We build special machines to order, each for one customer. Cosmetics packers ask us for a filling and assembly machine that fills pens and small tubes and closes them with a push-in plug.

1. Volume is about 30 a year. Works cost is at most 16,000 US dollars each.
2. It makes at least 25 finished pieces a minute. One operator loads empties by hand; a second sets the plugs.
3. The first job is containers 16 mm across, 90 to 120 mm long and 0.1 kg at most. Thinner ones, down to 12 mm, must follow by changing small parts.
4. It doses 1 to 18 ml of thin liquid, set by hand, and nothing where a container is missing.
5. It seats each plug with 520 N.
6. Finished pieces leave upright and travel at least 1.3 m clear of the machine. The outfeed carries 50 N, and a table beside it 300 N.
7. It has one single-phase 220 V socket, 450 W, and shop air at 0.5 MPa.
8. It holds at least 18 litres of liquid. Everything that the liquid touches must resist rust and be cleanable with hand tools.
9. It stands in a bay of 3.0 by 1.5 m; the liquid's vessel may stand beside the bay. Hands work 700 to 900 mm above the floor.
10. Complete, it weighs at most 320 kg, and its users can roll the main unit to another place.
11. Each operator has an emergency stop in reach. A hand caught by the moving containers must stop them at 160 N or less.
12. We are a plate, sheet and machining shop. We have no money for moulds or casting patterns, and one fitter builds each machine.

# The design

**Rate and layout**

1. **Two containers per cycle.** The steps take 0.4 s down, 1.0 s filling and pressing, 0.4 s up, 0.6 s turning, 0.7 s setting down and 1.0 s returning: 4.1 s. One container per cycle gives 15 a minute, which fails. Two give 29.

2. **A dial, not a line.** The work needs seven stops: load, check, fill, check, plug, press, take off. Eight stops on a 345 mm radius stand 2π × 345 / 8 = 271 mm apart. A line at that pitch with a 1.3 m outfeed needs 6 × 271 + 1,300 = 2.9 m before its carriers' end turns, so it fills the 3 m bay. The dial brings its carriers back by itself. The eighth stop is free.

3. **Pairs 60 mm apart.** The press cylinders are 50 mm square, so this leaves 10 mm between them.

**Turning the dial without hurting a hand**

4. **Bought cam indexer, 200 W induction motor, 1:25.** A servo table would also do, but costs more and needs power to hold. The cam locks the dial mechanically. At 1,400 / 25 = 56 rpm, half a turn takes 0.54 s.
   - The 12.7 mm aluminium dial has ½ × 15.1 kg × 0.375² = 1.06 kg m². Sixteen loaded nests bring it to 1.3.
   - With a usual cam law the peak is 5.5 × 0.785 / 0.54² = 15 rad/s², so it needs 16 N m empty and 20 N m full.
   - That is at most 20 × 1.8 / 4 = 9 N m at the camshaft, where the motor gives 34 N m before losses.

5. **Clutch at 45 N m.** This is twice the need. A fixed disc of 630 mm covers the dial's middle, so the worst exposed radius is 315 mm: 45 / 0.315 = 143 N. A switch sees the clutch lift. The disc also carries the container sensors, whose leads go down the indexer's hollow post and never twist.

**Pressing beside a light dial**

6. **Plain bore 40 cylinders.** They give π/4 × 40² × 0.5 = 628 N, and a regulator on each press valve trims this to 520 N at the punch. A 16 mm through rod would leave π/4 × (40² − 16²) × 0.5 = 528 N, which seal friction can bring below 520 N. Bore 32 gives 402 N and fails. An emergency stop that held the rams where they are wouldn't free a trapped finger, so it vents the air above the press pistons and holds only the air below. A hand can then lift each ram against its 5 N of weight and its seals' friction.

7. **Anvils under the nests.** Two rams would load the dial with 1,040 N near its rim. C45 steel anvils stand 0.3 mm below the nests; once the dial has bent by that gap, they take the rest of the force into the press foot. The frame's two cheeks, each 86 × 19 mm, see under 3 MPa.

**Dosing**

8. **Two piston pumps, not timed valves.** A timed dose drifts with viscosity and pressure; a piston's depends on stroke alone. A 23 mm bore and 50 mm stroke give 20.8 ml, and a stop screw brings that down to 0.8 ml. Each pump has its own air cylinder and valve, so an empty nest is skipped.

9. **Check valves that the tank can't open.** They open at 0.2, 1 and 1.5 bar: 2.7 in series. The tank's regulator gives 2 bar at most. The piston gives 245 N / 415 mm² = 5.9 bar.

10. **Tank of 304, 260 mm across.** It is filled and cleaned through a 97.6 mm hand hole. Below that hole's edge the cylinder alone holds π/4 × 257² × 382 = 19.8 litres. At the relief valve's 2.5 bar the plain shell sees 0.25 × 129 / 1.52 = 21 MPa; the hole's edge and the ends' knuckles see more, which must be worked out before release. A loose tank would tip when pushed at its top with 130 / 620 = 0.2 of its weight, so three lugs on its skirt take M8 floor anchors, which aren't in the model yet and must come in the box.

**One level from nest to belt**

11. **Nest floor 0.7 mm above the belt.** One 50 mm lift stroke then both picks a pen and sets it down, with no second height to set. A 125 mm traverse carries the pair out, and the belt stands while they land.

12. **Hand screws for container length.** The nozzles adjust 25 mm down and 75 up, the take-off 30 down and 120 up, from the 100 mm setting. The press needs no setting: its punches travel from 149 to 74 mm above the nest floor.

**Force at the other axes, needed and given**

- Nozzle lift: under 20 N; 155 N.
- Take-off lift: 0.7 kg, 7 N; 100 N.
- Traverse: 1.5 kg on a profile rail, between shock absorbers; 85 N.
- Belt: (5 + 1.6) kg × 9.81 × 0.3 × 0.0285 m = 0.6 N m; 5 N m.
- Grippers: a pen weighs 1 N; 2 × 34 N × 0.2 = 14 N of friction.

**A cabinet that can be rolled**

13. **Aluminium deck and base.** In steel these two plates would add 96 kg to an estimated 250 kg and break the limit. A 0.91 mm stainless skin takes the spills. Aluminium profiles join the plates with screws, so no large frame is welded. Castors clear the floor by 8 mm until the feet are screwed up.

14. **Pins in the deck.** Indexer, press, filler and take-off each sit on a round and a diamond pin, so the fitter needn't align stations over nests.

15. **Tubes and cables.** Those that cross the deck use sealed holes, apart from the two leads in the indexer's post; none lies under the pumps. Take-off tubes hang in one free arc that gives slack for three slides. The backplate's top flange is a drip roof over the electrical units.

**Making, at 30 a year**

- Plates and blocks: 6061, laser cut or milled from stock thicknesses; most are anodised. The dial is faced on both sides, because its thickness enters the anvil gap.
- Cabinet, conveyor and table frames: 6063 profile, sawn, drilled and tapped. The table top is plywood.
- Covers, guards and slider bed: sheet, laser cut, and bent where they aren't flat. Cut edges are deburred at the bench.
- Wetted pump parts and nozzles: 316, turned or milled.
- Nests, punches and rollers: acetal, turned. Fingers: acetal, milled.
- Tank: rolled shell, spun ends and bent lugs, TIG welded.
- Bought: indexer, motors, cylinders, grippers, columns, lead screws, belts, valves and controls.

**Assembly and service**

1. Build the cabinet with its wired backplate and front panel.
2. Fit indexer, motor and belt to the deck; set the deck on the cabinet; close the covers.
3. Fit the press frame with its anvils, then dial, nests and centre disc, then the press head.
4. Add pumps, filler and take-off stand.
5. Build the table and the conveyor, set the conveyor on its saddle and legs, and fit the take-off head.
6. Add panels, shelves and tank; with the covers off again, connect cables and tubes, and test the stop circuit.

For cleaning, four hood screws, the tubes and hoses and two knurled nuts come off to free the valve block and barrels; the pistons then unscrew. The nozzles come out after a set screw each.

**Check against the brief**

1. Cost: not costed; parts and hours must be priced against the 16,000 dollars before release. Cam and induction motor, air cylinders, stock profile and plate, and no moulds serve it.
2. Rate: 29 a minute by the machine's times; the operators' pace is to be tested, with their hands out for the 0.6 s in which the dial turns.
3. Containers: 16 mm, 90 to 120 mm long, met. Thinner ones need new inserts and fingers: to be tested. Much above 16 mm the insert's wall runs out and the sleeves must change too.
4. Dose: met, 0.8 to 20.8 ml. Skipping is to be tested.
5. Press force: to be measured. The 628 N is before seal friction, which may take up to 108 N of it.
6. Outfeed: met, 1.45 m. With the load on a 200 mm strip, the 1.21 mm bed sees 50 × 220 / 4 / (200 × 1.21² / 6) = 56 MPa and the 15 mm table top 300 × 380 / 4 / (200 × 15² / 6) = 3.8 MPa. Sheet yields above 130 and plywood breaks above 20, so 50 and 300 N are met. A 120 mm pen on a 16 mm base tips at 8 / 60 = 0.13 g, so the speed controller starts and stops the belt over 0.2 s, at 0.06 / 0.2 = 0.3 m/s² or 0.03 g: to be tested.
7. Supply: met for one 220 V plug and for air, as the forces above are at 0.5 MPa. Of the 450 W, the motors' 200 + 60 W and the fan's 20 W leave 170 W for losses and the 24 V units: to be added up and measured.
8. Liquid: volume met, 19.8 litres or more. The metal that carries it is stainless steel. Spills drain through the nests on to the anvils, whose blackened C45 rusts: this is missed until they are made of stainless steel. The dip tube is welded in, so its cleaning is to be tested, as is the tank under pressure.
9. Space: met, 2.6 × 1.32 m, or 2.8 m long with the tank's tubes on the floor behind. Working height: met at the nests (798 mm), belt (770 mm), shelves (701 mm) and table (700 mm). On a 120 mm pen the plug goes in at 771 + 120 = 891 mm, so fingers more than 9 mm above that miss the 900 mm: the buyer must be asked for the plug's length. Shelves on 27 mm spacers would miss it at 661 mm, so theirs are 67 mm. A table under the conveyor would have to stay well below its rails at 716 mm, so this one stands lengthwise beside it.
10. Mass: estimated at 250 kg, perhaps 285; to be weighed with the guards on. Conveyor, table and tank are parted before rolling. Four 100 kg castors carry the rest; the push it needs is to be tested.
11. Stops: met, one on the panel at the right and one at the front left, about 0.4 and 0.5 m from the nests they serve. The 143 N is static; the dial's inertia adds to it, so it is to be tested. At mid-turn the dial holds ½ × 1.3 × (1.8 × 0.785 / 0.54)² = 4.5 J, which 160 N stops only in 28 mm: a pinned hand takes more, so this is missed without the guards below.
12. Shop: met, with no moulds or patterns. Deck plate and indexer together weigh 37 + 27 = 64 kg, so the fitter needs a hoist.

Weak spots:
- The dial has no enclosure, and a hand can reach the punches from the side. This needs a safety assessment before use. Fixed guards must close both, leaving only a pen-wide slot from plugging to press, and a light curtain at the loading and plugging openings must keep the dial still while a hand is inside; the curtain's distance from the dial and the slot's from the punches are to be worked out.

The model that follows doesn't have these guards or the curtain, and they hold up its release.
- An emergency stop holds the nozzle and take-off lifts where they are, so a finger under either stays trapped. The check valves on these cylinders' upper ports must go first.

design.py (build123d, millimetres) builds the pieces and their assembly, and ends with product, the parts list, where each made piece names the folder of its shop programs. Part 1 of 6:

FILE: design.py
"""Rotary filling and assembly machine: an eight-station dial with twin nests, a filler, a press, a take-off and an outfeed belt."""

import math
from contextlib import contextmanager

from build123d import *


UP, DOWN, RIGHT, LEFT, BACK, FRONT = (0, 0, 1), (0, 0, -1), (1, 0, 0), (-1, 0, 0), (0, 1, 0), (0, -1, 0)
SIDES = (-1, 1)

# ---------------------------------------------------------------- Stock and standards
SKIN_T, SHEET_T, STOUT_T, STRAP_T, TAB_T = 0.91, 1.21, 1.52, 3.04, 4.76  # the shop's sheet gauges
P6, P10, P13, P16, P19, P25, P32, P38 = 6.35, 9.53, 12.7, 15.88, 19.05, 25.4, 31.75, 38.1  # the shop's plate
CLEAR = {3: 3.4, 4: 4.5, 5: 5.5, 6: 6.6, 8: 9, 10: 11, 16: 17.5}  # clearance holes to ISO 273
SINK = {3: 6.5, 4: 7.8, 5: 9.5, 6: 11, 8: 14.5, 10: 17.5}  # counterbores for cap heads
G14 = 13.16  # pipe thread G1/4
BUTTON_HOLE = 22.3  # panel hole to IEC 60947-5-1
COARSE = {3: 0.5, 4: 0.7, 5: 0.8, 6: 1, 8: 1.25, 10: 1.5, 12: 1.75, 16: 2, G14: 1.337}
LEAD_IN, PLAY = 0.5, 0.06
PROFILE = 40  # aluminium profile, slot 8
SLOT_8 = [(4.1, 0), (4.1, 4.5), (10, 4.5), (10, 8.2), (6, 12.2)]  # half a groove: across, deep
SLOT_6 = [(3.1, 0), (3.1, 3), (6, 3), (6, 7.5), (4.8, 9.2)]
LIP_8, LIP_6 = SLOT_8[1][1], SLOT_6[1][1]
CORE, CORE_TAP = 6.8, 22  # a profile's core hole, tapped M8 at its ends
CONNECTOR_D, CONNECTOR_BACK = 11, 18  # the cross hole of a profile connector, and its distance from the rail's end
ANCHOR_D, CONE_SCREW = 6.6, (6, 12)
PIN_D, PIN_HEAD, PIN_SHANK, PIN_HOLE = 8, 10, 6, 9.5  # locating pins to DIN 6321 in the deck, and the depth of the hole over them

# ---------------------------------------------------------------- Cabinet
CABINET_W, CABINET_D, CORNER_R = 1000, 1100, 40
BASE_Z, BASE_RIM = 100, 100  # the base plate is a frame with a rim of this width
POST, POST_H = 80, 503
FLOOR_Z = BASE_Z + P13 + SHEET_T
TOP_Z = FLOOR_Z + POST_H
DECK_T = P13 + SKIN_T
DECK_Z = TOP_Z + DECK_T
SKIRT = 26
POST_X, POST_Y = (CABINET_W - POST) / 2, (CABINET_D - POST) / 2
RAIL_X, RAIL_Y = (CABINET_W - PROFILE) / 2, (CABINET_D - PROFILE) / 2
CROSS_RAIL_L, SIDE_RAIL_L = CABINET_W - 2 * POST, CABINET_D - 2 * POST
RAIL_Z = (FLOOR_Z + PROFILE, TOP_Z - PROFILE)
POSTS = [(POST_X, POST_Y), (-POST_X, POST_Y), (-POST_X, -POST_Y), (POST_X, -POST_Y)]
POST_CORES = [(x + k * math.copysign(20, x), y - k * math.copysign(20, y)) for x, y in POSTS for k in SIDES]
CROSS_RAIL_HOLES = [(i * 380, j * RAIL_Y) for j in SIDES for i in SIDES]
SIDE_RAIL_HOLES = [(i * RAIL_X, j * 430) for i in SIDES for j in SIDES]
CASTORS = [(i * 310, j * 495) for i in SIDES for j in SIDES]
PANEL_Z, PANEL_LAP, PANEL_OUT = (FLOOR_Z + TOP_Z) / 2, 11.5, 4
PANEL_EDGES = (10, 10, 7.5, 7.5)  # the side edges fill the posts' grooves, the others pass the rails' lips
PANEL_H = POST_H - 4 * PROFILE + 2 * PANEL_LAP
FAN_AT, FAN_PITCH = (320, 272), 105  # x and z
NAMEPLATE_AT, NAMEPLATE = (358, 390), (100, 78)
GLANDS_AT = [(x, 217) for x in (-402, -371, -340)]  # mains, air and a spare
COVER_W, SIDE_COVER_W, COVER_H = 830, 930, 415  # the covers at the rear and at both sides come off
COVER_HOLES = [(i * 340, z) for z in (RAIL_Z[0] + 20, RAIL_Z[1] - 20) for i in SIDES]
SIDE_COVER_HOLES = [(j * 390, z) for z in (RAIL_Z[0] + 20, RAIL_Z[1] - 20) for j in SIDES]
FOOT_TAP = 38  # deep enough to let the cabinet down on its castors
PANEL_EARTH, DECK_EARTH, COVER_EARTH = (20, 300), (-330, 340), 330  # earth studs
FLOOR_WAY = (-300, 300)  # the tank's air line and level cable leave here
SHELF_Y, SHELF_L, SHELF_RISE = -170, 460, 67
RIGHT_SHELF, LEFT_SHELF = (350, 670), (-650, -400)
SHELF_POSTS = [(x, SHELF_Y + j * 200) for x in (385, 475, -415, -480) for j in SIDES]  # their screws pass the dial's rim
SEAL_D = 32  # every way through the deck is sealed, and none lies under the pump
BUTTON_BOX_AT, BUTTON_BOX = (-432, -450), (80, 88, 65)
DECK_WAYS = {"Press": (-268, -386), "Stand": (158, -362), "Filler": (195, 365), "Panel": (275, 400), "Conveyor": (-60, -430), "Indexer": (-250, 80), "Button": BUTTON_BOX_AT}
BUTTON_FEET = [(0, j * (BUTTON_BOX[1] / 2 + 8)) for j in SIDES]
BOX_BUTTON_Y = (-20, 20)  # emergency stop, start
REGULATOR_AT = (322, -118)
TRAY_AT, TRAY_TURN, BOTTLE_AT = (-274, -506), -33, (-192, -392)

# ---------------------------------------------------------------- Controls in the cabinet
BACKPLATE_Y, BACKPLATE, ROOF_DEEP = 395, (740, POST_H - 2 * PROFILE), 150
WINDOWS, WINDOW_Z = [(-300, -65), (-30, 270)], FLOOR_Z + 70
BACKPLATE_FEET = [(i * 300, 465) for i in SIDES]
ROOF_HOLES = [(x, RAIL_Y) for x, _ in BACKPLATE_FEET]
BACKPLATE_EARTH = (-330, FLOOR_Z + 82)  # x and z
DIN_L, DIN_HOLES = 600, (-280, -100, 100, 280)
DIN_Z = (FLOOR_Z + 290, FLOOR_Z + 150)  # drives and supply above, logic below
VALVE_RAIL_Z = FLOOR_Z + 225
DIN_UNITS = {  # x, rail, width, height, depth
    "Circuit breaker": (-240, 0, 36, 82, 70), "Contactor": (-165, 0, 45, 77, 86), "Inverter": (-60, 0, 68, 128, 118),
    "Speed controller": (60, 0, 62, 78, 100), "Power supply": (190, 0, 55, 90, 100),
    "Terminal row": (-180, 1, 150, 48, 42), "Safety relay": (-5, 1, 22.5, 99, 114), "PLC": (120, 1, 182, 90, 75)}
MANIFOLD_X, VALVES, VALVE_PITCH = 60, 9, 19
AIR_UNIT_X = -190

# ---------------------------------------------------------------- Dial, in heights above the deck
STATIONS, NEST_R, NEST_PITCH = 8, 345, 60
DIAL_D, DIAL_Z, CENTRE_D, CENTRE_GAP = 750, 139, 630, 6
DIAL_TOP = DIAL_Z + P13
CENTRE_Z = DIAL_TOP + CENTRE_GAP
DIAL_BLANK = P16  # faced on both sides to its thickness
SPIGOT_D, DIAL_PCD, CENTRE_PCD, HOLLOW_D = 90, 120, 55, 38  # the indexer's flange and fixed post
DIAL_DOWEL, DOWEL_D, DOWEL_SEAT = (0, DIAL_PCD / 2), 6, 8
SEAT_D, SLEEVE_L, SLEEVE_FLANGE, SLEEVE_FLOOR, SLEEVE_BORE = 28, 18, 3, 6.5, 22
NEST_FLOOR = DIAL_TOP - SLEEVE_L + SLEEVE_FLOOR  # 0.7 above the belt, so that one stroke of the lift picks a pen and sets it down
CIRCLIP_GROOVE, CIRCLIP_T = (26.6, 1.6), 1.5  # under the dial, for a circlip 28 x 1.5 to DIN 471
INSERT_D, INSERT_H, INSERT_STEM = 33, 13, 14
CONTAINER_D, CONTAINER_L = 16, 100  # the pens that it is tooled for
INSERT_GROOVE = (19.4, 5, 7)  # for an O-ring 19 x 1.5: diameter, from, to
CAM_Y, CAM_Z, CAM_SHAFT_D = 80, 60, 18
INDEXER_FEET, INDEXER_PINS = [(i * 75, y) for i in SIDES for y in (-70, 125)], [(-75, -45), (75, 100)]
TRIP_RING, TRIP_Z, TRIP_GAP = (170, 3), 120, 2  # the ring that lifts when the clutch trips, and its switch
TRIP_LIFT = 2
TRIP_SWITCH_Z = TRIP_Z - TRIP_RING[1] / 2 - TRIP_LIFT  # the ring lies in the upper half of the switch's field, and lifts out of it
INDEX_TEETH, INDEX_BELT_W, INDEX_CENTRES = 40, 25, 150  # HTD 5M
HANGER_X, HANGER_W, HANGER_H = 108, 120, 160
INDEX_MOTOR_PITCH, INDEX_SHAFT_OFF = 85, 20  # the 104 mm gearhead's holes, and its shaft above their middle
HANGER_PLAY = 3  # half the travel that tensions the belt
HANGER_HOLES = [(HANGER_X + P16 / 2, CAM_Y + j * 48) for j in SIDES]
INDEX_PULLEY_X = 127
BELT_SLOT = (130, 196)  # in the deck: the belt passes beside the pulleys
INDEX_GUARD, INDEX_GUARD_X = (108, 116, 104), 150
FLAG_X, SENSOR_Z, SENSOR_HOLES = -101, 33, [(-10, 0), (10, 0)]
LOW_SENSOR_Z = 18  # a second hole takes the nest sensor for containers under 65 mm
FLAG_R, FLAG_HUB_R, FLAG_ANGLE = 35, 17, 130
INDEX_GUARD_FEET = [(0, j * (INDEX_GUARD[1] / 2 + 8)) for j in SIDES]
DWELL_SENSOR_AT = (-135, CAM_Y)
SENSOR_R, SENSOR_STATIONS = 290, (135, 225)  # before and after the filler; each pen passes the beam as the dial turns
LEAD_CLIPS, LEAD_CLIP_Z = [(-22, y) for y in (75, 147)], 3.6  # on the centre disc, in the frame of the left sensor
PRESS_STATION = -45

# ---------------------------------------------------------------- Press, in the frame of its station
PRESS_W, PRESS_BACK, PRESS_H = 116, -486, 340
CHEEK_W, CHEEK_WEB = 86, 10.5
CHEEK_X, CHEEK_Y = (PRESS_W - P19) / 2, PRESS_BACK + CHEEK_W / 2
CHEEK_PITCH = 62
CHEEK_HOLES = [(i * CHEEK_X, CHEEK_Y + j * CHEEK_PITCH / 2) for i in SIDES for j in SIDES]
PRESS_FEET, PRESS_PINS = [(i * 22, y) for i in SIDES for y in (-468, -390)], [(0, -474), (0, -360)]
RAMS = [(i * NEST_PITCH / 2, -NEST_R) for i in SIDES]
PRESS_STROKE, PRESS_CAP, PRESS_BODY = 75, 25, 180
PRESS_BOLTS, PRESS_TAP, PRESS_PORT_TAP = 38, 16, 10  # cylinder to ISO 15552, bore 40: square and depth of its M6 holes, depth of its G1/4 ports
PRESS_COLLAR_D, PRESS_COLLAR_L, PRESS_COLLAR_PLAY = 35, 21.3, 0.1  # its centring collar, d11 in an H11 bore
PRESS_TOP = PRESS_H + P25
ROD_SHOULDER, PUNCH_L, PUNCH_TAP = 30, 46, 27  # pens under 80 mm take longer punches
ROD_THREAD = (12, 1.25, 24)  # rod end to ISO 15552: diameter, pitch, length
ANVIL_D, ANVIL_GAP = 25, 0.3  # the gap under the nests is set by turning the anvil
ANVIL_THREAD, ANVIL_STUD, ANVIL_NECK = (16, 1.5), (-17, 14), (13.8, 17)  # diameter and pitch; from and to; diameter and end
ANVIL_H = DIAL_TOP - SLEEVE_L - ANVIL_GAP - P19
GUARD_W, GUARD_DEEP, GUARD_GAP = PRESS_W + 2 * SHEET_T + 0.3, 96, 2
GUARD_SCREWS = [(CHEEK_Y + 18, z) for z in (70, 285)]
PLUG_D, GUARD_PLUG_Z = 20, 112

# ---------------------------------------------------------------- Take-off stand, in heights above the deck
STAND_AT, STAND_TURN, STAND_BASE = (200, -450), 45, 126
STAND_FEET = [(-48, 20), (-20, 48), (48, -20), (20, -48)]
STAND_PINS = [(-46, 46), (46, -46)]
COLUMN_D, COLUMN_L, COLUMN_PITCH, COLUMN_SEAT, COLUMN_WEB = 30, 610, 110, 12, 9
COLUMN_Z = P32 - COLUMN_SEAT
CROWN_Z = COLUMN_Z + COLUMN_L - COLUMN_SEAT  # underside of the top plate
CROWN = (150, 44)
HEAD_DOWN, HEAD_UP, LEAD = 30, 120, 4
BUSH = (45, 123)  # long ball bushing 30 x 45 x 123
HEAD_Z = CROWN_Z - 1 - HEAD_UP - BUSH[1] / 2  # middle of the sliding block
HEAD_BLOCK = (170, 60)
HEAD_SCREW_D, JOURNAL_D, JOURNAL_BUSH_D = 20, 12, 14
HEAD_NUT = (30, 46, 62)  # body, flange, reach below the block
NUT_FLANGE_T, NUT_RISE = 8, 20
RISER, CLAMP, CLAMP_HOLES = (50, 38), (42, 32), [(-14.5, 0), (14.5, 0)]
WHEEL_Z = CROWN_Z + P32 + P19 + P25 + 1
PIN_Z = 7  # cross pin above the hub's face

# ---------------------------------------------------------------- Take-off
BEAM_X, BEAM_Y, BEAM_H = 100, (-475, -262), 76
BEAM_Z = HEAD_Z - 7
BEAM_FACE = BEAM_X - P13
BEAM_HOLES, BEAM_END_HOLES = (-455, -428, -401), (-28, 24)
WING_Y = -386
GUIDE_Y, GUIDE_Z, GUIDE_L, GUIDE_PITCH, CARRIAGE_H, CARRIAGE_PITCH = -370, HEAD_Z - 21, 200, 40, 16, 25  # profile rail 15
CARRIAGE_Y, TRAVERSE, LIFT, JAW = -305, 125, 50, 3
ANGLE = (101.6, 50.8, 9.525, 60)  # carrier: long leg, short leg, wall, height
LIFT_CYLINDER, NOZZLE_CYLINDER = (16, 54, 21, 140), (20, 62, 25, 118)  # bore, width, thickness, length
TWIN_HOLES, TWIN_PLATE, TWIN_GAP, TWIN_PLATE_HOLES = 24, 10, 2, [(-7, 0), (7, 0)]
CARRIER_X, CARRIER_Y = BEAM_FACE - CARRIAGE_H, -NEST_R + LIFT_CYLINDER[2] / 2
LIFT_Z = 385  # lower face of the lift cylinder
CARRIAGE_TAP, WASHER_T = 4, 1
PUSH_X, BUFFER_X = 40, CARRIER_X - ANGLE[2] / 2
GRIPPER_Z = LIFT_Z - TWIN_GAP - TWIN_PLATE - P10
GRIPPER_HOLES = [(0, -9), (0, 9)]
FINGER, FINGER_HOLES, JAW_OPEN = (16, 53, 8), (4, 11), 9
FINGER_TOP = -52
GROOVE_R, GROOVE_DEEP, GROOVE_L = 7.94, 1.2, 36  # the fingers' hollow

# ---------------------------------------------------------------- Filling station, in heights above the deck
FILL_Y, FILL_COLUMN_D, FILL_COLUMN_L, FILL_PITCH, FILL_SEAT, FILL_WEB = 407, 20, 490, 68, 10, 7
FILL_BASE, FILL_FEET, FILL_CROWN, FILL_BLOCK = (140, 46), [(-58, 0), (58, 0)], (100, 42), (112, 48)
FILL_PINS = [(-48, -14), (48, 14)]
FILL_COLUMN_Z = P25 - FILL_SEAT
FILL_CROWN_Z = FILL_COLUMN_Z + FILL_COLUMN_L - FILL_SEAT
FILL_DOWN, FILL_UP, NOZZLE_LIFT = 25, 75, 50
FILL_BUSH, FILL_SCREW_D, FILL_NUT = (32, 42), 16, (22, 35, 20)
FILL_Z = FILL_CROWN_Z - 1 - FILL_UP - FILL_BUSH[1] / 2
COUNTER_H, COUNTER_PEG = 30, (0, 15)
CRANK_Z = FILL_CROWN_Z + P25 + COUNTER_H
NOZZLE_CYLINDER_Y = FILL_Y - FILL_BLOCK[1] / 2 - NOZZLE_CYLINDER[2] / 2
NOZZLE_CYLINDER_Z = 338
NOZZLE_BAR_Z = NOZZLE_CYLINDER_Z - TWIN_GAP - TWIN_PLATE  # its upper face
NOZZLE_D, NOZZLE_L, NOZZLE_HEAD = 14, 70, 20
NOZZLE_TIP, NOZZLE_TIP_L, NOZZLE_CONE = (5.5, 7.5), 36, 4  # bore and outside; it dives 34 into a pen
NOZZLE_BORE, PORT_TAP = 8.5, 11
HOOD_W, PUMP_Y, PUMP_BACK, PUMP_H = 280, 486, 534, 323
PUMP_W, PUMP_FRONT = HOOD_W - 2 * SHEET_T, 441
PUMP_FEET = [(i * 115, 470) for i in SIDES]
HOOD_SCREWS = (50, 270)

# ---------------------------------------------------------------- Two level pumps under the hood, in lengths from the barrels' left ends
PUMP_X, PUMP_Z, PUMP_PITCH, PUMP_BLOCK = -45, 52, 44, (84, 56)
PUMP_BORE, DOSE_STROKE = 23, 50  # 20.8 ml a stroke
BARREL_D, BARREL_L, BARREL_PILOT = 31, 74, 10
BARREL_GROOVE = (27.8, 3.5, 6.15)  # for an O-ring 27 x 2: diameter, from, to
INLET_D, LINK_D, PASSAGE_D, OUTLET_BACK, VALVE_TAP = 11.8, 8, 7, 14, 10
INLET_DROP, LINK_RISE = (PUMP_BORE - INLET_D) / 2, (PUMP_BORE - LINK_D) / 2  # one meets the bottom of the bore, the other its top
VALVE_FACE, BULKHEAD_FACE = BARREL_PILOT - P38, BARREL_L - BARREL_PILOT
TIE_RODS, TIE_ROD_L, TIE_ROD_IN = [(0, j * 21) for j in SIDES], 120, 14
DOSE_CYLINDER, DOSE_BOLTS, DOSE_ROD = (39.5, 89), [(i * 13, i * 13) for i in SIDES], 6  # compact cylinder 25 x 50 to ISO 21287
DOSE_FACE, PISTON_FACE = BULKHEAD_FACE + P25, 1 + DOSE_STROKE
PISTON_L = DOSE_FACE - DOSE_ROD - PISTON_FACE
PISTON_HEAD, PISTON_STEM, PISTON_STUD, PISTON_NECK = 20, 12, 10, (4.6, 2)
RING_GROOVE, GUIDE_GROOVE = (18.8, 3.5, 6.7), (20, 11.5, 15.7)  # for an O-ring 18 x 2.5 and a guide ring 20 x 23 x 4
DOSE_CAP, DOSE_NUT_H, DOSE_SETTING, DOSE_KNOB_D = 12, 22, 48, 24  # each stop screw sets its dose from 20.8 down to 0.8 ml
DOSE_STOP_L = DOSE_CAP + DOSE_NUT_H + DOSE_SETTING
PUMP_BACK_HOLES = {"base": [(x, P13 / 2) for x in (-100, 0, 100)], "bulkhead": [(PUMP_X + BULKHEAD_FACE + P25 / 2, PUMP_Z + y) for _, y in TIE_RODS]}
THROTTLE_WINDOW, THROTTLE_WINDOW_AT = (110, 100), (65, 145)
HOSE_Z, HOSE_HOLE, HOSE_SLOT, KNOB_SLOT = 185, 26, 19, (22, 108)

# ---------------------------------------------------------------- Operator panel
PANEL_AT, PANEL_POST_L, PANEL_BACK = (275, 345), 378, 50
PANEL_BOX, PANEL_BOX_DEEP, PANEL_SLOPE, PANEL_LIP = (240, 220), 105, 5, 17
PANEL_SCREWS = [(v, 12) for v in (-85, 85)]  # along the face, behind it
SCREEN, SCREEN_UP = (192, 138), 28  # cut-out of a 7 inch touch screen
PANEL_BUTTONS = [(40, -78), (-20, -78), (-70, -78)]  # emergency stop, start, stop
KEY_AT = (-68, 72)

# ---------------------------------------------------------------- Conveyor
BELT_W, BELT_T, STRIP_W, STRIP_T, STRIP_PITCH = 200, 2, 13, 2, 62
RIM_D, RIM_PLAY = 57, 0.5  # the tail roller's rims keep the belt on track
FRAME_W, SIDE_W, SIDE_H = 260, 20, 50
ROLLER_D, ROLLER_L, ROLLER_CROWN, AXLE_Z = 53, 216, 0.3, 741.5
HEAD_Y, TAIL_Y, TAKE_UP = -2005, -405, 19
JACK_L, JACK_IN, JACK_HOLE, JACK_TRAVEL = 50, 8, 39, 14  # a stud in each tail block takes up the belt so far each way
BLOCK_L, BLOCK_HOLES = 54, [(i * 19, j * 18) for i in SIDES for j in SIDES]
BEARING, BEARING_GAP = (15, 28, 7), 1.5  # 6902, with a shim behind the left one and a wave washer behind the right
BEARING_SEAT = 1 + BEARING[2] + BEARING_GAP
STUB_D, STUB_L, STUB_COLLAR, STUB_PIN, STUB_PIN_D = 20, 45, 2.9, 14, 6
SIDE_L = TAIL_Y - HEAD_Y - BLOCK_L - TAKE_UP
SIDE_Y = HEAD_Y + (BLOCK_L + SIDE_L) / 2
SIDE_X, JACK_OFF = (FRAME_W - SIDE_W) / 2, -4.5
CROSS_BARS = (-620, -230, 230, 620)
STRAP_L, STRAP_SLOTS = 125, (56, 76)
BED_SKIRT, BED_SKIRT_Y, BED_SCREWS = 35, (-1875, -595), (-1860, -1300, -625)
BED_TONGUE = BELT_W + 4  # the bed narrows at the tail, and lets a spanner down to the take-up nuts
BELT_TEETH, DRIVE_BELT_W, DRIVE_CENTRES, MOTOR_BACK = 24, 15, 105, 35  # HTD 5M
MOTOR_PITCH, SHAFT_OFF = 73.5, -18  # the 90 mm gearhead's holes, and its shaft below their middle
MOTOR_Y, MOTOR_Z = HEAD_Y + MOTOR_BACK, AXLE_Z - math.sqrt(DRIVE_CENTRES**2 - MOTOR_BACK**2) - SHAFT_OFF
GEARHEAD_L, MOTOR_PLATE_H, COWL_L = 72, 153, 48
CLIP_Y, CLIP_EYE, CLIP_T = (-720, -940, -1160, -1380, -1600), (10, 4.7), 1.2  # the motor's lead under the outer edge of the left rail
PULLEY_X, PULLEY_HUB, KEY = -FRAME_W / 2 - P10 - 0.8, 8, (5, 20)
BELT_GUARD_DEEP, BELT_GUARD_SCREWS = 42, (22, 135)
LEG_WALL, LEG_CORNER, KEY_DEEP = 1.5, 2, 3
LEG_Y, LEG_TUBE, LEG_L, LEG_TAB, STRETCHER_Z = -1790, 25.4, 680, (80, 56), 200
SADDLE_Y, SADDLE_W, SADDLE_HOLES, SADDLE_WINDOW = -503, 90, [(i * 110, j * 33) for i in SIDES for j in SIDES], (190, 46)
SADDLE_TOP, SADDLE_KNOB_Y, SADDLE_SCREW_Y = (-590, -521), -533, -575  # the uprights end before the tail straps
ROD_D, ROD_L, ARM_L, ROD_X = 9.525, 180, 125, 151
ROD_BRACKETS = [(-1060, 662, 808), (-760, 640, 780)]  # y, lower end of the rod, cross clamp
HOLDER, HOLDER_WEB, HOLDER_PITCH, CROSS_OFFSET, ARM_TURN = (32, 44, 22), 8, 28, 13, -35

# ---------------------------------------------------------------- Table
TABLE_AT, TABLE_TOP, TABLE_Z = (-395, -1100), (900, 440, 15), 700
TABLE_LEGS, TABLE_FOOT, TABLE_LOW_Z = (810, 380), 22, 210
TABLE_LEG_L = TABLE_Z - TABLE_TOP[2] - TABLE_FOOT
TABLE_RAIL_Z = (TABLE_LOW_Z, TABLE_Z - TABLE_TOP[2] - PROFILE / 2)
TABLE_SCREWS = (-300, 0, 300)

# ---------------------------------------------------------------- Tank
TANK_AT, TANK_D, TANK_SEAMS = (-1335, 540), 260, (64, 568)
TANK_HEAD_H, DISH_R, KNUCKLE = 52, 400, 30
TANK_H = TANK_SEAMS[1] + TANK_HEAD_H
TANK_SKIRT_H = 46.3  # it meets the bottom's knuckle
TANK_LUG, TANK_LUGS = (40, 30, 36), (30, 150, 270)  # length, width and height; angles clear of the tubes
NECK_AT, NECK_D, NECK_H, NECK_BORE, NECK_HOLE, FERRULE_D = (58, 0), 36, 76, 21, 25, 50.5
BEAD_D, BEAD_R, BEAD_FREE = 43.5, 1.6, 5.5  # the groove of a 50.5 clamp ferrule to ISO 2852, and its gasket over the beads as sold
BOSS_D, BOSS_H, BOSS_SPIGOT, BOSS_HOLE = 22, 14, 18, 18.5
CROWN_BOSSES = [(-72, 0), (-18, 10), (52, -52)]  # air, relief valve, sight tube
TANK_REAR, TANK_SEAM_TURN = 110, 50  # angles of the outlet and hand hole, and of the upright seam
SHELL_BOSSES = [(-20, 95), (TANK_REAR, 85)]  # angle and height: sight tube, outlet
DIP_TUBE, DIP_BEND, DIP_GAP = (12.7, 1.2), 38, 4  # from the outlet to the lowest point
HAND_HOLE_Z, HAND_HOLE_OUT = 495, 30  # for filling and cleaning
HAND_NECK, HAND_FERRULE_D, HAND_CAP_H = (97.6, 101.6, 45), 119, 16  # bore, outside and length of a DN 100 clamp ferrule to ISO 2852

# ---------------------------------------------------------------- Bought units
CAP_HEADS = {3: (5.5, 2.5), 4: (7, 3), 5: (8.5, 4), 6: (10, 5), 8: (13, 6), 10: (16, 8)}  # head, key
BUTTON_HEADS = {4: (7.6, 2.2, 2.5), 5: (9.5, 2.75, 3), 6: (10.5, 3.3, 4), 8: (14, 4.4, 5)}  # head, its height, key
NUT_M16, STUD_TOP, SMALL_STUD_TOP = 14.8, 139, 61
CASTOR_D, CASTOR_TRAIL, CASTOR_H = 65, 25, 92
FAN, GRILLE_T, DIN_H = (120, 38), 10, 7.5
ELBOWS = {5: (4, 8, 10.5, 9.5, 18, 6), G14: (8, 16, 15, 15.5, 23.5, 8)}  # thread length, hexagon, body, axis, reach, tube
FITTING_L, CHECK_VALVE_L, KNOB_STUD, SENSOR_L, SENSOR_NOSE = 30, 39, 12, 50, 22.5
HAND_VALVE_L, TWIN_ELBOW_PITCH = 33, 15
INDEXER_H, CLUTCH_Z, FIXED_POST_D, ROLLER_TIP = 106, 114, 70, 57
INDEX_MOTOR, BELT_MOTOR = (104, 75, 200, CAM_SHAFT_D, INDEX_SHAFT_OFF), (90, GEARHEAD_L, 126, BEARING[0], SHAFT_OFF)  # flange, gearhead, motor, shaft, its offset
PRESS_SIDE, PRESS_PORTS = 50, (PRESS_CAP / 2, PRESS_BODY - PRESS_CAP / 2)
TRAVERSE_L, TRAVERSE_PORTS, COUPLER_L, BUFFER_L = 165, (-6, -157), 47, 44
PINION_R = 2
GRIPPER, GRIPPER_PORTS = (23.6, 30.6, 42.5), [(-6, -10), (6, -32)]
DOSE_PORTS = [(-5, DOSE_CYLINDER[0] / 2, 6), (5, DOSE_CYLINDER[0] / 2, DOSE_CYLINDER[1] - 6)]
HEAD_SCREW_Z = HEAD_Z - P32 / 2 - HEAD_NUT[2] - HEAD_DOWN  # lower ends of the lead screws
FILL_SCREW_Z = FILL_Z - P38 / 2 - FILL_NUT[2] - FILL_DOWN
GASKET_T, GASKET_FREE, PROBE_H = 1.5, 1.8, 120  # gaskets as squeezed, and as sold
BUTTON_DEEP, NUT_M5, LUG_T, LUG_L = 40, 4.7, 0.8, 18


# ================================================================ Features
def facing(point, way, x_way=None):
    """A place whose z axis points that way."""
    return Plane(origin=point, x_dir=x_way, z_dir=way).location


def level(points, z):
    return [(x, y, z) for x, y in points]


def square(pitch, centre=(0, 0)):
    return [(centre[0] + i * pitch / 2, centre[1] + j * pitch / 2) for i in SIDES for j in SIDES]


def polar(radius, angle):
    return radius * math.cos(math.radians(angle)), radius * math.sin(math.radians(angle))


def ring_of(count, diameter, start=0):
    return [polar(diameter / 2, start + k * 360 / count) for k in range(count)]


def spots(frame, points):
    """Where points of a frame lie in plan."""
    return [((frame * Pos(*p)).position.X, (frame * Pos(*p)).position.Y) for p in points]


def block(x0, x1, y0, y1, z0, z1, mode=Mode.ADD):
    with Locations(((x0 + x1) / 2, (y0 + y1) / 2, (z0 + z1) / 2)):
        Box(abs(x1 - x0), abs(y1 - y0), abs(z1 - z0), mode=mode)


def plate(length, width, thickness, radius=2, centre=(0, 0), z=0, mode=Mode.ADD):
    with BuildSketch(Plane.XY.offset(z)) as outline:
        with Locations(centre):
            RectangleRounded(length, width, radius)
    extrude(outline.sketch, amount=thickness, mode=mode)


def barrel(d, length, starts=((0, 0, 0),), way=UP, mode=Mode.ADD):
    with Locations(*[facing(p, way) for p in starts]):
        Cylinder(d / 2, length, align=(Align.CENTER, Align.CENTER, Align.MIN), mode=mode)


def holes(d, depth, starts=((0, 0, 0),), way=UP):
    barrel(d, depth, starts, way, Mode.SUBTRACT)


def seats(d, depth, starts, way=UP):
    """Bores that fit, each with its lead-in."""
    holes(d, depth, starts, way)
    with Locations(*[facing(p, way) for p in starts]):
        Cone(d / 2 + LEAD_IN, d / 2, LEAD_IN, align=(Align.CENTER, Align.CENTER, Align.MIN), mode=Mode.SUBTRACT)


def sunk(thread, thickness, web, starts, way=UP):
    """Counterbored screw holes that leave a web under the head."""
    holes(CLEAR[thread], thickness, starts, way)
    holes(SINK[thread], thickness - web, starts, way)


def slots(width, length, depth, centres, turn=0, z=0, mode=Mode.SUBTRACT):
    with BuildSketch(Plane.XY.offset(z)) as outline:
        with Locations(*centres):
            SlotOverall(length, width, rotation=turn)
    extrude(outline.sketch, amount=depth, mode=mode)


def hexagon(flats, height, z=0, mode=Mode.ADD):
    with BuildSketch(Plane.XY.offset(z)) as outline:
        RegularPolygon(flats / 2, 6, major_radius=False)
    extrude(outline.sketch, amount=height, mode=mode)


def turned(profile, mode=Mode.ADD):
    """A solid of revolution about z, from (diameter, z) corners."""
    with BuildSketch(Plane.XZ) as half:
        Polygon(*[(d / 2, z) for d, z in profile], align=None)
    revolve(half.sketch, Axis.Z, mode=mode)


def flange(start, end, out, up, t, height):
    """A square bend on the edge from start to end of the sheet's inner face; the inner radius is one thickness, the height is taken outside."""
    with BuildSketch(Plane(origin=start, x_dir=out, z_dir=Vector(out).cross(Vector(up)))) as section:
        with Locations((0, t)):
            Circle(2 * t)
            Circle(t, mode=Mode.SUBTRACT)
        with Locations((0, -t)):
            Rectangle(2 * t, 2 * t, align=(Align.MIN, Align.MIN), mode=Mode.INTERSECT)
        with Locations((t, t)):
            Rectangle(t, height - 2 * t, align=(Align.MIN, Align.MIN))
    run = Vector(end) - Vector(start)
    extrude(section.sketch, amount=run.length, dir=run.normalized())


def tray(length, width, t, left=0, right=0, front=0, back=0):
    """Sheet lying on z = 0 with flanges of those heights turned up; length and width are taken outside, and the corners are relieved."""
    x0, x1 = -length / 2 + 2 * t * bool(left), length / 2 - 2 * t * bool(right)
    y0, y1 = -width / 2 + 2 * t * bool(front), width / 2 - 2 * t * bool(back)
    block(x0, x1, y0, y1, 0, t)
    for height, start, end, out in ((left, (x0, y0, t), (x0, y1, t), LEFT), (right, (x1, y0, t), (x1, y1, t), RIGHT),
                                    (front, (x0, y0, t), (x1, y0, t), FRONT), (back, (x0, y1, t), (x1, y1, t), BACK)):
        if height:
            flange(start, end, out, UP, t, height)


def grooves(half, mouths):
    """T-grooves cut into the open sketch; a mouth is (x, y, the angle at which the groove opens)."""
    with Locations(*[Location((x, y), angle) for x, y, angle in mouths]):
        Polygon(*[(-deep, across) for across, deep in half], *[(-deep, -across) for across, deep in half[::-1]], align=None, mode=Mode.SUBTRACT)


def profile_40(length, cells=1):
    """Slot 8 profile, 40 x 40 or 40 x 80, standing on z = 0."""
    cores = [(0, (k - (cells - 1) / 2) * PROFILE) for k in range(cells)]
    edge, end = PROFILE / 2, cells * PROFILE / 2
    with BuildSketch() as section:
        RectangleRounded(PROFILE, cells * PROFILE, 2)
        grooves(SLOT_8, [(0, end, 90), (0, -end, 270), *[(i * edge, y, 90 - 90 * i) for i in SIDES for _, y in cores]])
        with Locations(*cores):
            Circle(CORE / 2, mode=Mode.SUBTRACT)
        with GridLocations(PROFILE - 10, cells * PROFILE - 10, 2, 2):
            Rectangle(6, 6, mode=Mode.SUBTRACT)
        if cells == 2:
            half = [(4, -14), (10, -8), (18, -8), (18, 8), (10, 8), (4, 14)]
            Polygon(*half, *[(-x, -y) for x, y in half], align=None, mode=Mode.SUBTRACT)
    extrude(section.sketch, amount=length)


def on_dish(x, y, hole):
    """In the tank's head: the rim of a hole that stands square to the dish."""
    way = Vector(x, y, math.sqrt(DISH_R**2 - x**2 - y**2)) / DISH_R
    return facing(Vector(0, 0, TANK_HEAD_H - DISH_R) + way * math.sqrt(DISH_R**2 - hole**2 / 4), way, Vector(BACK).cross(way))


def tapped_ends(thread, depth, length, at=(0, 0)):
    holes(thread, depth, [(*at, 0)])
    holes(thread, depth, [(*at, length)], DOWN)


# Frames of the stations
DECK = Pos(0, 0, DECK_Z)
PRESS = DECK * Rot(0, 0, PRESS_STATION)
STAND = DECK * Pos(*STAND_AT) * Rot(0, 0, STAND_TURN)
FILLER = DECK * Pos(0, FILL_Y)
PUMP = DECK * facing((PUMP_X, PUMP_Y, PUMP_Z), RIGHT, BACK)  # z runs along the barrels, y up
NESTS = [spot for k in range(STATIONS) for spot in spots(Rot(0, 0, k * 360 / STATIONS), RAMS)]
NEST_SENSORS = [Rot(0, 0, angle) * Pos(0, -SENSOR_R) for angle in SENSOR_STATIONS]  # each looks along its -y
INDEX_GUARDS = [Pos(side * INDEX_GUARD_X, CAM_Y) * Rot(0, 0, 90 - 90 * side) for side in SIDES]
DWELL_SENSOR = Pos(*DWELL_SENSOR_AT) * Rot(0, 0, 90)
TRIP_SENSOR = Rot(0, 0, 180) * Pos(0, TRIP_RING[0] / 2 + TRIP_GAP + SENSOR_NOSE)
HAND_HOLE = facing((*polar(TANK_D / 2 + HAND_HOLE_OUT, TANK_REAR), HAND_HOLE_Z), (*polar(1, TANK_REAR), 0), (*polar(1, TANK_REAR + 90), 0))  # in the tank: the ferrule's face
DECK_PINS = [INDEXER_PINS, spots(PRESS, PRESS_PINS), spots(FILLER, FILL_PINS), spots(Pos(*STAND_AT), STAND_PINS)]  # each a round and a diamond pin
SEAL_HOLES = {  # what passes through each seal of the deck: its diameter, and its places about the seal's middle
    "Press": {8: spots(Rot(0, 0, PRESS_STATION), square(11)), 3: spots(Rot(0, 0, PRESS_STATION), [(0, 0), (0, -12)])},
    "Stand": {6: ring_of(8, 22, 22.5), 3: ring_of(5, 9)}, "Filler": {6: ring_of(6, 21), 3: ring_of(3, 7, 90)}, "Panel": {4: ring_of(6, 11.5)},
    "Conveyor": {7: [(-5, 0)], 3: [(6, 0)]}, "Indexer": {4: [(0, 0), (0, -9)]}, "Button": {4: [(0, j * 11) for j in SIDES]}}
PANEL_FACE = Pos(0, 0, PANEL_BOX_DEEP) * Rot(-PANEL_SLOPE, 0, 0)  # in the panel box: the outside of its sloping face


# ================================================================ Made pieces: cabinet
def base_holes(t):
    holes(CLEAR[8], t, level(CROSS_RAIL_HOLES + SIDE_RAIL_HOLES + POST_CORES, 0))
    holes(CLEAR[16], t, level(POSTS, 0))


def make_base_plate():
    with BuildPart() as base:
        plate(CABINET_W, CABINET_D, P13, CORNER_R)
        plate(CABINET_W - 2 * BASE_RIM, CABINET_D - 2 * BASE_RIM, P13, CORNER_R, mode=Mode.SUBTRACT)
        base_holes(P13)
        holes(12, P13, level(CASTORS, 0))
        holes(6, P13, level(BACKPLATE_FEET, 0))
    return base.part


def make_floor_sheet():
    with BuildPart() as floor:
        plate(CABINET_W, CABINET_D, SHEET_T, CORNER_R)
        base_holes(SHEET_T)
        holes(CLEAR[6], SHEET_T, level(BACKPLATE_FEET, 0))
        holes(PLUG_D, SHEET_T, [(*FLOOR_WAY, 0)])
    return floor.part


def make_corner_post():
    """Round-cornered 80 x 80 profile; the foot's stud runs into its middle core."""
    half, cores = POST / 2, [(-20, 20), (20, -20)]
    with BuildPart() as post:
        with BuildSketch() as section:
            Rectangle(POST, POST)
            fillet(section.vertices().group_by(Axis.X)[-1].sort_by(Axis.Y)[-1], CORNER_R)
            grooves(SLOT_8, [(-20, half, 90), (half, -20, 0), (-half, 20, 180), (20, -half, 270)])
            with BuildSketch(mode=Mode.SUBTRACT):  # two chambers
                Circle(37.5)
                Rectangle(40, 40, align=(Align.MIN, Align.MIN), mode=Mode.INTERSECT)
                Polygon((0, 0), (0, 37.5), (-8, 37.5), (-8, 27), (-13, 22), (-13, 16), (16, -13), (22, -13), (27, -8), (37.5, -8), (37.5, 0), align=None)
                Polygon((-37.5, -37.5), (8, -37.5), (8, -27), (13, -22), (13, -16), (-16, 13), (-22, 13), (-27, 8), (-37.5, 8), align=None)
                Circle(12, mode=Mode.SUBTRACT)
                with Locations((-35, 35), (35, -35)):
                    Rectangle(6, 6)
            Circle(7, mode=Mode.SUBTRACT)
            with Locations(*cores):
                Circle(CORE / 2, mode=Mode.SUBTRACT)
        extrude(amount=POST_H)
        holes(16, FOOT_TAP)
        for core in cores:
            tapped_ends(8, CORE_TAP, POST_H, core)
    return post.part


def cabinet_rail(length):
    """A connector at each end of both cores draws it to the posts."""
    with BuildPart() as rail:
        profile_40(length, 2)
        holes(CONNECTOR_D, PROFILE, [(-PROFILE / 2, j * PROFILE / 2, z) for j in SIDES for z in (CONNECTOR_BACK, length - CONNECTOR_BACK)], RIGHT)
    return rail.part


def make_cross_rail():
    return cabinet_rail(CROSS_RAIL_L)


def make_side_rail():
    return cabinet_rail(SIDE_RAIL_L)


def make_front_panel():
    """Its turned edges fill the grooves of the frame. x runs to the right, y down."""
    fan = (FAN_AT[0], PANEL_Z - FAN_AT[1])
    with BuildPart() as panel:
        tray(CROSS_RAIL_L + 2 * PANEL_LAP, PANEL_H, SHEET_T, *PANEL_EDGES)
        holes(115, SHEET_T, [(*fan, 0)])
        holes(CLEAR[4], SHEET_T, level(square(FAN_PITCH, fan), 0))
        holes(16.3, SHEET_T, [(x, PANEL_Z - z, 0) for x, z in GLANDS_AT])
        holes(CLEAR[5], SHEET_T, [(PANEL_EARTH[0], PANEL_Z - PANEL_EARTH[1], 0)])
    return panel.part


def make_side_cover():
    """The left one opens on the air service unit and the valves, the right one on the index motor."""
    with BuildPart() as cover:
        plate(SIDE_COVER_W, COVER_H, SHEET_T, 6)
        holes(CLEAR[8], SHEET_T, [(y, z - PANEL_Z, 0) for y, z in SIDE_COVER_HOLES])
        holes(CLEAR[5], SHEET_T, [(COVER_EARTH, 0, 0)])
    return cover.part


def make_service_cover():
    with BuildPart() as cover:
        plate(COVER_W, COVER_H, STOUT_T, 6)
        holes(CLEAR[8], STOUT_T, [(x, z - PANEL_Z, 0) for x, z in COVER_HOLES])
        holes(CLEAR[5], STOUT_T, [(COVER_EARTH, 0, 0)])
        slots(5.5, 90, STOUT_T, [(x, 80 + 12 * k) for x in (-160, -55, 55, 160) for k in range(6)])  # the fan's air leaves here
    return cover.part


def make_nameplate():
    with BuildPart() as nameplate:
        plate(*NAMEPLATE, SKIN_T, 3)
    return nameplate.part


def deck_holes(t, tapped):
    """All that is screwed to the deck, or passes through it"""
    threads = {8: spots(PRESS, PRESS_FEET) + spots(Pos(*STAND_AT), STAND_FEET) + spots(FILLER, FILL_FEET) + PUMP_FEET,
               6: SHELF_POSTS + spots(Pos(0, SADDLE_Y), SADDLE_HOLES), 16: [REGULATOR_AT],
               4: spots(Pos(*BUTTON_BOX_AT), BUTTON_FEET) + [spot for frame in INDEX_GUARDS for spot in spots(frame, INDEX_GUARD_FEET)]}
    for thread, points in threads.items():
        holes(thread if tapped else CLEAR[thread], t, level(points, 0))
    holes(CLEAR[8], t, level(CROSS_RAIL_HOLES + SIDE_RAIL_HOLES + POST_CORES + HANGER_HOLES + [PANEL_AT], 0))
    holes(CLEAR[10], t, level(INDEXER_FEET, 0))
    holes(CLEAR[5], t, level(spots(DWELL_SENSOR, SENSOR_HOLES) + spots(TRIP_SENSOR, SENSOR_HOLES), 0))
    holes(SEAL_D if tapped else SEAL_D + 1, t, level(DECK_WAYS.values(), 0))
    holes(HOLLOW_D, t)
    plate(BELT_SLOT[1] - BELT_SLOT[0], 80, t, 6, (sum(BELT_SLOT) / 2, CAM_Y), mode=Mode.SUBTRACT)


def make_deck_plate():
    with BuildPart() as deck:
        plate(CABINET_W, CABINET_D, P13, CORNER_R)
        deck_holes(P13, True)
        seats(PIN_SHANK, P13, level(sum(DECK_PINS, []), P13), DOWN)
        holes(5, P13, [(*DECK_EARTH, 0)])
    return deck.part


def make_deck_skin():
    x, y = CABINET_W / 2, CABINET_D / 2
    with BuildPart() as skin:
        plate(CABINET_W, CABINET_D, SKIN_T, CORNER_R)
        deck_holes(SKIN_T, False)
        holes(PIN_D + 1, SKIN_T, level(sum(DECK_PINS, []), 0))
        for side in SIDES:
            flange((CORNER_R - x, side * y, 0), (x - CORNER_R, side * y, 0), (0, side, 0), DOWN, SKIN_T, SKIRT)
            flange((side * x, CORNER_R - y, 0), (side * x, y - CORNER_R, 0), (side, 0, 0), DOWN, SKIN_T, SKIRT)
    return skin.part


def shelf(span):
    middle = sum(span) / 2
    with BuildPart() as sheet:
        plate(span[1] - span[0], SHELF_L, STRAP_T, 5)
        holes(CLEAR[6], STRAP_T, [(x - middle, y - SHELF_Y, 0) for x, y in SHELF_POSTS if span[0] < x < span[1]])
    return sheet.part


def make_right_shelf():
    return shelf(RIGHT_SHELF)


def make_left_shelf():
    return shelf(LEFT_SHELF)


def make_shelf_spacer():
    with BuildPart() as spacer:
        turned([(CLEAR[6], 0), (17, 0), (18, 0.5), (18, SHELF_RISE - 0.5), (17, SHELF_RISE), (CLEAR[6], SHELF_RISE)])
    return spacer.part


def footed_box(size, feet, closed=True):
    """Lies on its top; two feet turn out at the rim. Unless closed, it has no wall towards +x."""
    length, width, height = size
    t, start, end = SHEET_T, 2 * SHEET_T - length / 2, length / 2 - 2 * SHEET_T * closed
    tray(length, width, t, height - 0.5, (height - 0.5) * closed, height - 2 * t, height - 2 * t)
    for side in SIDES:
        flange((start, side * width / 2, height - 2 * t), (end, side * width / 2, height - 2 * t), UP, (0, side, 0), t, 15)
    holes(CLEAR[4], t, level(feet, height), DOWN)


def make_button_box():
    with BuildPart() as box:
        footed_box(BUTTON_BOX, BUTTON_FEET)
        holes(BUTTON_HOLE, SHEET_T, [(0, y, 0) for y in BOX_BUTTON_Y])
        holes(PLUG_D, SHEET_T, [(0, -BUTTON_BOX[1] / 2, BUTTON_BOX[2] / 2)], BACK)
    return box.part

def make_backplate():
    """x runs to the right, y down. One long flange is its foot; the other is a drip roof over the units, and is screwed under the upper rear rail."""
    (length, height), t = BACKPLATE, STOUT_T
    with BuildPart() as sheet:
        tray(length, height, t, 25, 25, ROOF_DEEP, 90)
        holes(CLEAR[8], t, [(x, -height / 2, y - BACKPLATE_Y) for x, y in ROOF_HOLES], BACK)
        holes(CLEAR[6], t, [(x, height / 2, y - BACKPLATE_Y) for x, y in BACKPLATE_FEET], FRONT)
        holes(3.2, t, [(x, FLOOR_Z + height / 2 - z, 0) for x in DIN_HOLES for z in (*DIN_Z, VALVE_RAIL_Z)])
        holes(CLEAR[5], t, [(BACKPLATE_EARTH[0], FLOOR_Z + height / 2 - BACKPLATE_EARTH[1], 0)])  # earth stud
        for left, right in WINDOWS:  # all cables leave below the units
            plate(right - left, 40, t, 10, ((left + right) / 2, FLOOR_Z + height / 2 - WINDOW_Z), mode=Mode.SUBTRACT)
    return sheet.part


# ================================================================ Made pieces: dial
def make_dial():
    with BuildPart() as dial:
        barrel(DIAL_D, P13)
        seats(SPIGOT_D, P13, [(0, 0, P13)], DOWN)
        seats(SEAT_D, P13, level(NESTS, P13), DOWN)
        holes(CLEAR[8], P13, level(ring_of(6, DIAL_PCD), 0))
        holes(DOWEL_D, P13, [(*DIAL_DOWEL, 0)])
    return dial.part


def make_centre_disc():
    with BuildPart() as disc:
        barrel(CENTRE_D, P6)
        holes(HOLLOW_D, P6)
        holes(CLEAR[6], P6, level(ring_of(4, CENTRE_PCD, 45), 0))
        holes(CLEAR[5], P6, level([spot for frame in NEST_SENSORS for spot in spots(frame, SENSOR_HOLES)], 0))
    return disc.part


def make_nest_sleeve():
    """Its flange lies on the dial, and a circlip holds it from below; what is spilt runs out through its floor."""
    seat, floor, drain, (groove, wide) = SEAT_D - 0.04, SLEEVE_FLOOR - SLEEVE_L, CLEAR[5], CIRCLIP_GROOVE
    with BuildPart() as sleeve:
        turned([(drain, -SLEEVE_L), (seat - 2, -SLEEVE_L), (seat, 1 - SLEEVE_L), (seat, -P13 - wide), (groove, -P13 - wide), (groove, -P13), (seat, -P13), (seat, 0),
                (INSERT_D - 1, 0), (INSERT_D - 1, SLEEVE_FLANGE), (SLEEVE_BORE + 1, SLEEVE_FLANGE), (SLEEVE_BORE, SLEEVE_FLANGE - 1), (SLEEVE_BORE, floor), (drain, floor)])
    return sleeve.part


def make_nest_insert():
    """The change part for one size of container; it covers the sleeve, and its mouth is a funnel. An O-ring holds it, and it is drawn by hand."""
    stem, bore, end, (floor, near, far) = SLEEVE_BORE - 0.1, CONTAINER_D + 0.2, -INSERT_STEM, INSERT_GROOVE
    with BuildPart() as insert:
        turned([(bore, end), (stem - 1, end), (stem, end + 1), (stem, -far), (floor, -far), (floor, -near), (stem, -near), (stem, 0), (INSERT_D, 0),
                (INSERT_D, INSERT_H - 1), (INSERT_D - 2, INSERT_H), (bore + 4, INSERT_H), (bore, INSERT_H - 2)])
    return insert.part


def make_motor_hanger():
    """The motor's slots tension the belt. y runs up to the deck."""
    top = INDEX_SHAFT_OFF + INDEX_CENTRES - CAM_Z - DECK_T
    with BuildPart() as hanger:
        plate(HANGER_W, HANGER_H, P16, centre=(0, top - HANGER_H / 2))
        holes(44, P16, [(0, INDEX_SHAFT_OFF, 0)])
        slots(CLEAR[8], CLEAR[8] + 2 * HANGER_PLAY, P16, square(INDEX_MOTOR_PITCH), 90)
        holes(8, 20, [(y - CAM_Y, top, P16 / 2) for _, y in HANGER_HOLES], FRONT)
    return hanger.part


def make_index_guard():
    """One covers each end of the camshaft; the dwell switch's lead leaves by the notch."""
    wall, notch = -INDEX_GUARD[0] / 2, INDEX_GUARD[2] - SENSOR_Z
    with BuildPart() as guard:
        footed_box(INDEX_GUARD, INDEX_GUARD_FEET, False)
        holes(8, SHEET_T, [(wall, 0, notch)], RIGHT)
        block(wall, wall + SHEET_T, -4, 4, notch, INDEX_GUARD[2], Mode.SUBTRACT)
    return guard.part


def make_dwell_flag():
    """Its sector covers the switch for 150 of the 180 degrees in which the cam dwells."""
    tip, root = FLAG_ANGLE / 2, FLAG_ANGLE / 2 + math.degrees(math.acos(FLAG_HUB_R / FLAG_R))
    with BuildPart() as flag:
        with BuildSketch() as outline:
            with BuildLine():
                CenterArc((0, 0), FLAG_R, -90 - tip, 2 * tip)
                CenterArc((0, 0), FLAG_HUB_R, root - 90, 360 - 2 * root)
                for side in SIDES:
                    Line(polar(FLAG_R, side * tip - 90), polar(FLAG_HUB_R, side * root - 90))
            make_face()
            fillet(outline.vertices().group_by(Axis.Y)[0], 3)
        extrude(amount=P10)
        seats(CAM_SHAFT_D + 0.03, P10, [(0, 0, P10)], DOWN)
        holes(5, FLAG_HUB_R, [(0, FLAG_HUB_R, P10 / 2)], FRONT)
    return flag.part


def sensor_bracket(*heights):
    with BuildPart() as bracket:
        block(-16, 16, -P13 / 2, P13 / 2, 0, max(heights) + 13)
        holes(12, P13, [(0, -P13 / 2, z) for z in heights], BACK)
        holes(5, 14, level(SENSOR_HOLES, 0))
    return bracket.part


def make_sensor_bracket():
    return sensor_bracket(SENSOR_Z, LOW_SENSOR_Z)


def make_trip_bracket():
    return sensor_bracket(TRIP_SWITCH_Z)


# ================================================================ Made pieces: press, about the middle of its cheeks
def from_cheeks(points, z):
    return [(x, y - CHEEK_Y, z) for x, y in points]


def make_press_foot():
    length = -NEST_R + 22 - PRESS_BACK
    with BuildPart() as foot:
        plate(PRESS_W, length, P19, centre=(0, (length - CHEEK_W) / 2))
        sunk(8, P19, CHEEK_WEB, from_cheeks(CHEEK_HOLES, 0))
        holes(ANVIL_THREAD[0], P19, from_cheeks(RAMS, 0))
        holes(CLEAR[8], P19, from_cheeks(PRESS_FEET, 0))
        seats(PIN_D, PIN_HOLE, from_cheeks(PRESS_PINS, 0))
    return foot.part


def make_press_cheek():
    """Lies flat: x runs up the press."""
    height = PRESS_H - P19
    with BuildPart() as cheek:
        block(0, height, -CHEEK_W / 2, CHEEK_W / 2, -P19 / 2, P19 / 2)
        holes(8, 23, [(0, j * CHEEK_PITCH / 2, 0) for j in SIDES], RIGHT)
        holes(8, 23, [(height, j * CHEEK_PITCH / 2, 0) for j in SIDES], LEFT)
        holes(4, P19, [(z - P19, y - CHEEK_Y, -P19 / 2) for y, z in GUARD_SCREWS])
    return cheek.part


def make_press_head():
    length = -NEST_R + 30 - PRESS_BACK
    with BuildPart() as head:
        plate(PRESS_W, length, P25, centre=(0, (length - CHEEK_W) / 2))
        sunk(8, P25, CHEEK_WEB, from_cheeks(CHEEK_HOLES, P25), DOWN)
        seats(PRESS_COLLAR_D, P25, from_cheeks(RAMS, P25), DOWN)
        holes(CLEAR[6], P25, from_cheeks([spot for ram in RAMS for spot in square(PRESS_BOLTS, ram)], 0))
    return head.part


def make_press_guard():
    """Lies on its back: y runs down the press from the middle of its height."""
    width, height = GUARD_W, PRESS_TOP + SHEET_T
    with BuildPart() as guard:
        tray(width, height, SHEET_T, GUARD_DEEP, GUARD_DEEP, GUARD_DEEP)
        holes(CLEAR[4], width, [(-width / 2, height / 2 - z, y - PRESS_BACK + GUARD_GAP + SHEET_T) for y, z in GUARD_SCREWS], RIGHT)
        holes(PLUG_D, SHEET_T, [(0, height / 2 - GUARD_PLUG_Z, 0)])
    return guard.part


def make_anvil():
    """The press foot's face lies on z = 0."""
    d, (tip, end), (neck, shoulder) = ANVIL_THREAD[0], ANVIL_STUD, ANVIL_NECK
    with BuildPart() as anvil:
        turned([(0, tip), (d - 2, tip), (d, tip + 1), (d, end), (neck, end), (neck, shoulder), (ANVIL_D, shoulder), (ANVIL_D, ANVIL_H - 1.5), (ANVIL_D - 6, ANVIL_H), (0, ANVIL_H)])
        holes(6.5, ANVIL_D, [(-ANVIL_D / 2, 0, ANVIL_H / 2)], RIGHT)  # for a tommy bar
    return anvil.part


def make_press_punch():
    with BuildPart() as punch:
        turned([(0, 0), (13, 0), (14, 0.5), (14, 10), (25, 15), (25, PUNCH_L - 0.5), (24, PUNCH_L), (0, PUNCH_L)])
        holes(ROD_THREAD[0], PUNCH_TAP, [(0, 0, PUNCH_L)], DOWN)
    return punch.part


# ================================================================ Made pieces: take-off
COLUMNS, FILL_COLUMNS = [(i * COLUMN_PITCH / 2, 0) for i in SIDES], [(i * FILL_PITCH / 2, 0) for i in SIDES]


def nut_holes(nut):
    return [(0, j * (nut[0] + nut[1]) / 4) for j in SIDES]


def make_stand_base():
    columns = spots(Rot(0, 0, STAND_TURN), COLUMNS)
    with BuildPart() as base:
        plate(STAND_BASE, STAND_BASE, P32, 4)
        seats(COLUMN_D, COLUMN_SEAT, level(columns, P32), DOWN)
        sunk(10, P32, COLUMN_SEAT + COLUMN_WEB, level(columns, 0))
        holes(CLEAR[8], P32, level(STAND_FEET, 0))
        seats(PIN_D, PIN_HOLE, level(STAND_PINS, 0))
    return base.part


def make_stand_crown():
    with BuildPart() as crown:
        plate(*CROWN, P32)
        seats(COLUMN_D, COLUMN_SEAT, level(COLUMNS, 0))
        sunk(10, P32, COLUMN_SEAT + COLUMN_WEB, level(COLUMNS, P32), DOWN)
        seats(JOURNAL_BUSH_D, P32, [(0, 0, 0)])
        holes(5, 14, level(CLAMP_HOLES, P32), DOWN)
    return crown.part


def make_head_block():
    """Slides on the columns; its wing reaches out to the beam."""
    x, y = HEAD_BLOCK[0] / 2, HEAD_BLOCK[1] / 2
    to_stand = (Pos(*STAND_AT) * Rot(0, 0, STAND_TURN)).inverse()
    wing, = spots(to_stand, [(BEAM_X, WING_Y)])
    root = (-x, wing[1] - (wing[0] + x) / math.tan(math.radians(STAND_TURN)))
    with BuildPart() as slide:
        with BuildSketch() as outline:
            Polygon((-x, -y), (x, -y), (x, y), wing, root, align=None)
            fillet(outline.vertices(), 2)
        extrude(amount=P32)
        seats(BUSH[0], P32, level(COLUMNS, 0))
        seats(HEAD_NUT[0], P32, [(0, 0, 0)])
        for side in SIDES:  # set screws hold the bushings
            holes(5, x - COLUMN_PITCH / 2, [(side * x, 0, P32 / 2)], (-side, 0, 0))
        holes(3, 11, level(nut_holes(HEAD_NUT), 0))
        holes(6, 17, level(spots(to_stand, [(BEAM_X, at) for at in BEAM_HOLES]), P32 / 2), (*polar(1, -STAND_TURN), 0))
    return slide.part


def make_adjuster_riser():
    with BuildPart() as riser:
        plate(*RISER, P19)
        holes(JOURNAL_D + 1, P19)
        holes(CLEAR[5], P19, level(CLAMP_HOLES, 0))
    return riser.part


def make_clamp_block():
    with BuildPart() as clamp:
        plate(*CLAMP, P25)
        holes(JOURNAL_D + 0.1, P25)  # its wall backs the journal against the lever
        seats(JOURNAL_BUSH_D, 11, [(0, 0, P25)], DOWN)
        sunk(5, P25, P25 - 5.5, level(CLAMP_HOLES, P25), DOWN)
        holes(6, CLAMP[1] / 2, [(0, -CLAMP[1] / 2, 8)], BACK)  # the lever's stud bears on the journal
    return clamp.part


def make_stop_washer():
    with BuildPart() as washer:
        turned([(CLEAR[6], 0), (27, 0), (28, 0.5), (28, 4.5), (27, 5), (CLEAR[6], 5)])
    return washer.part
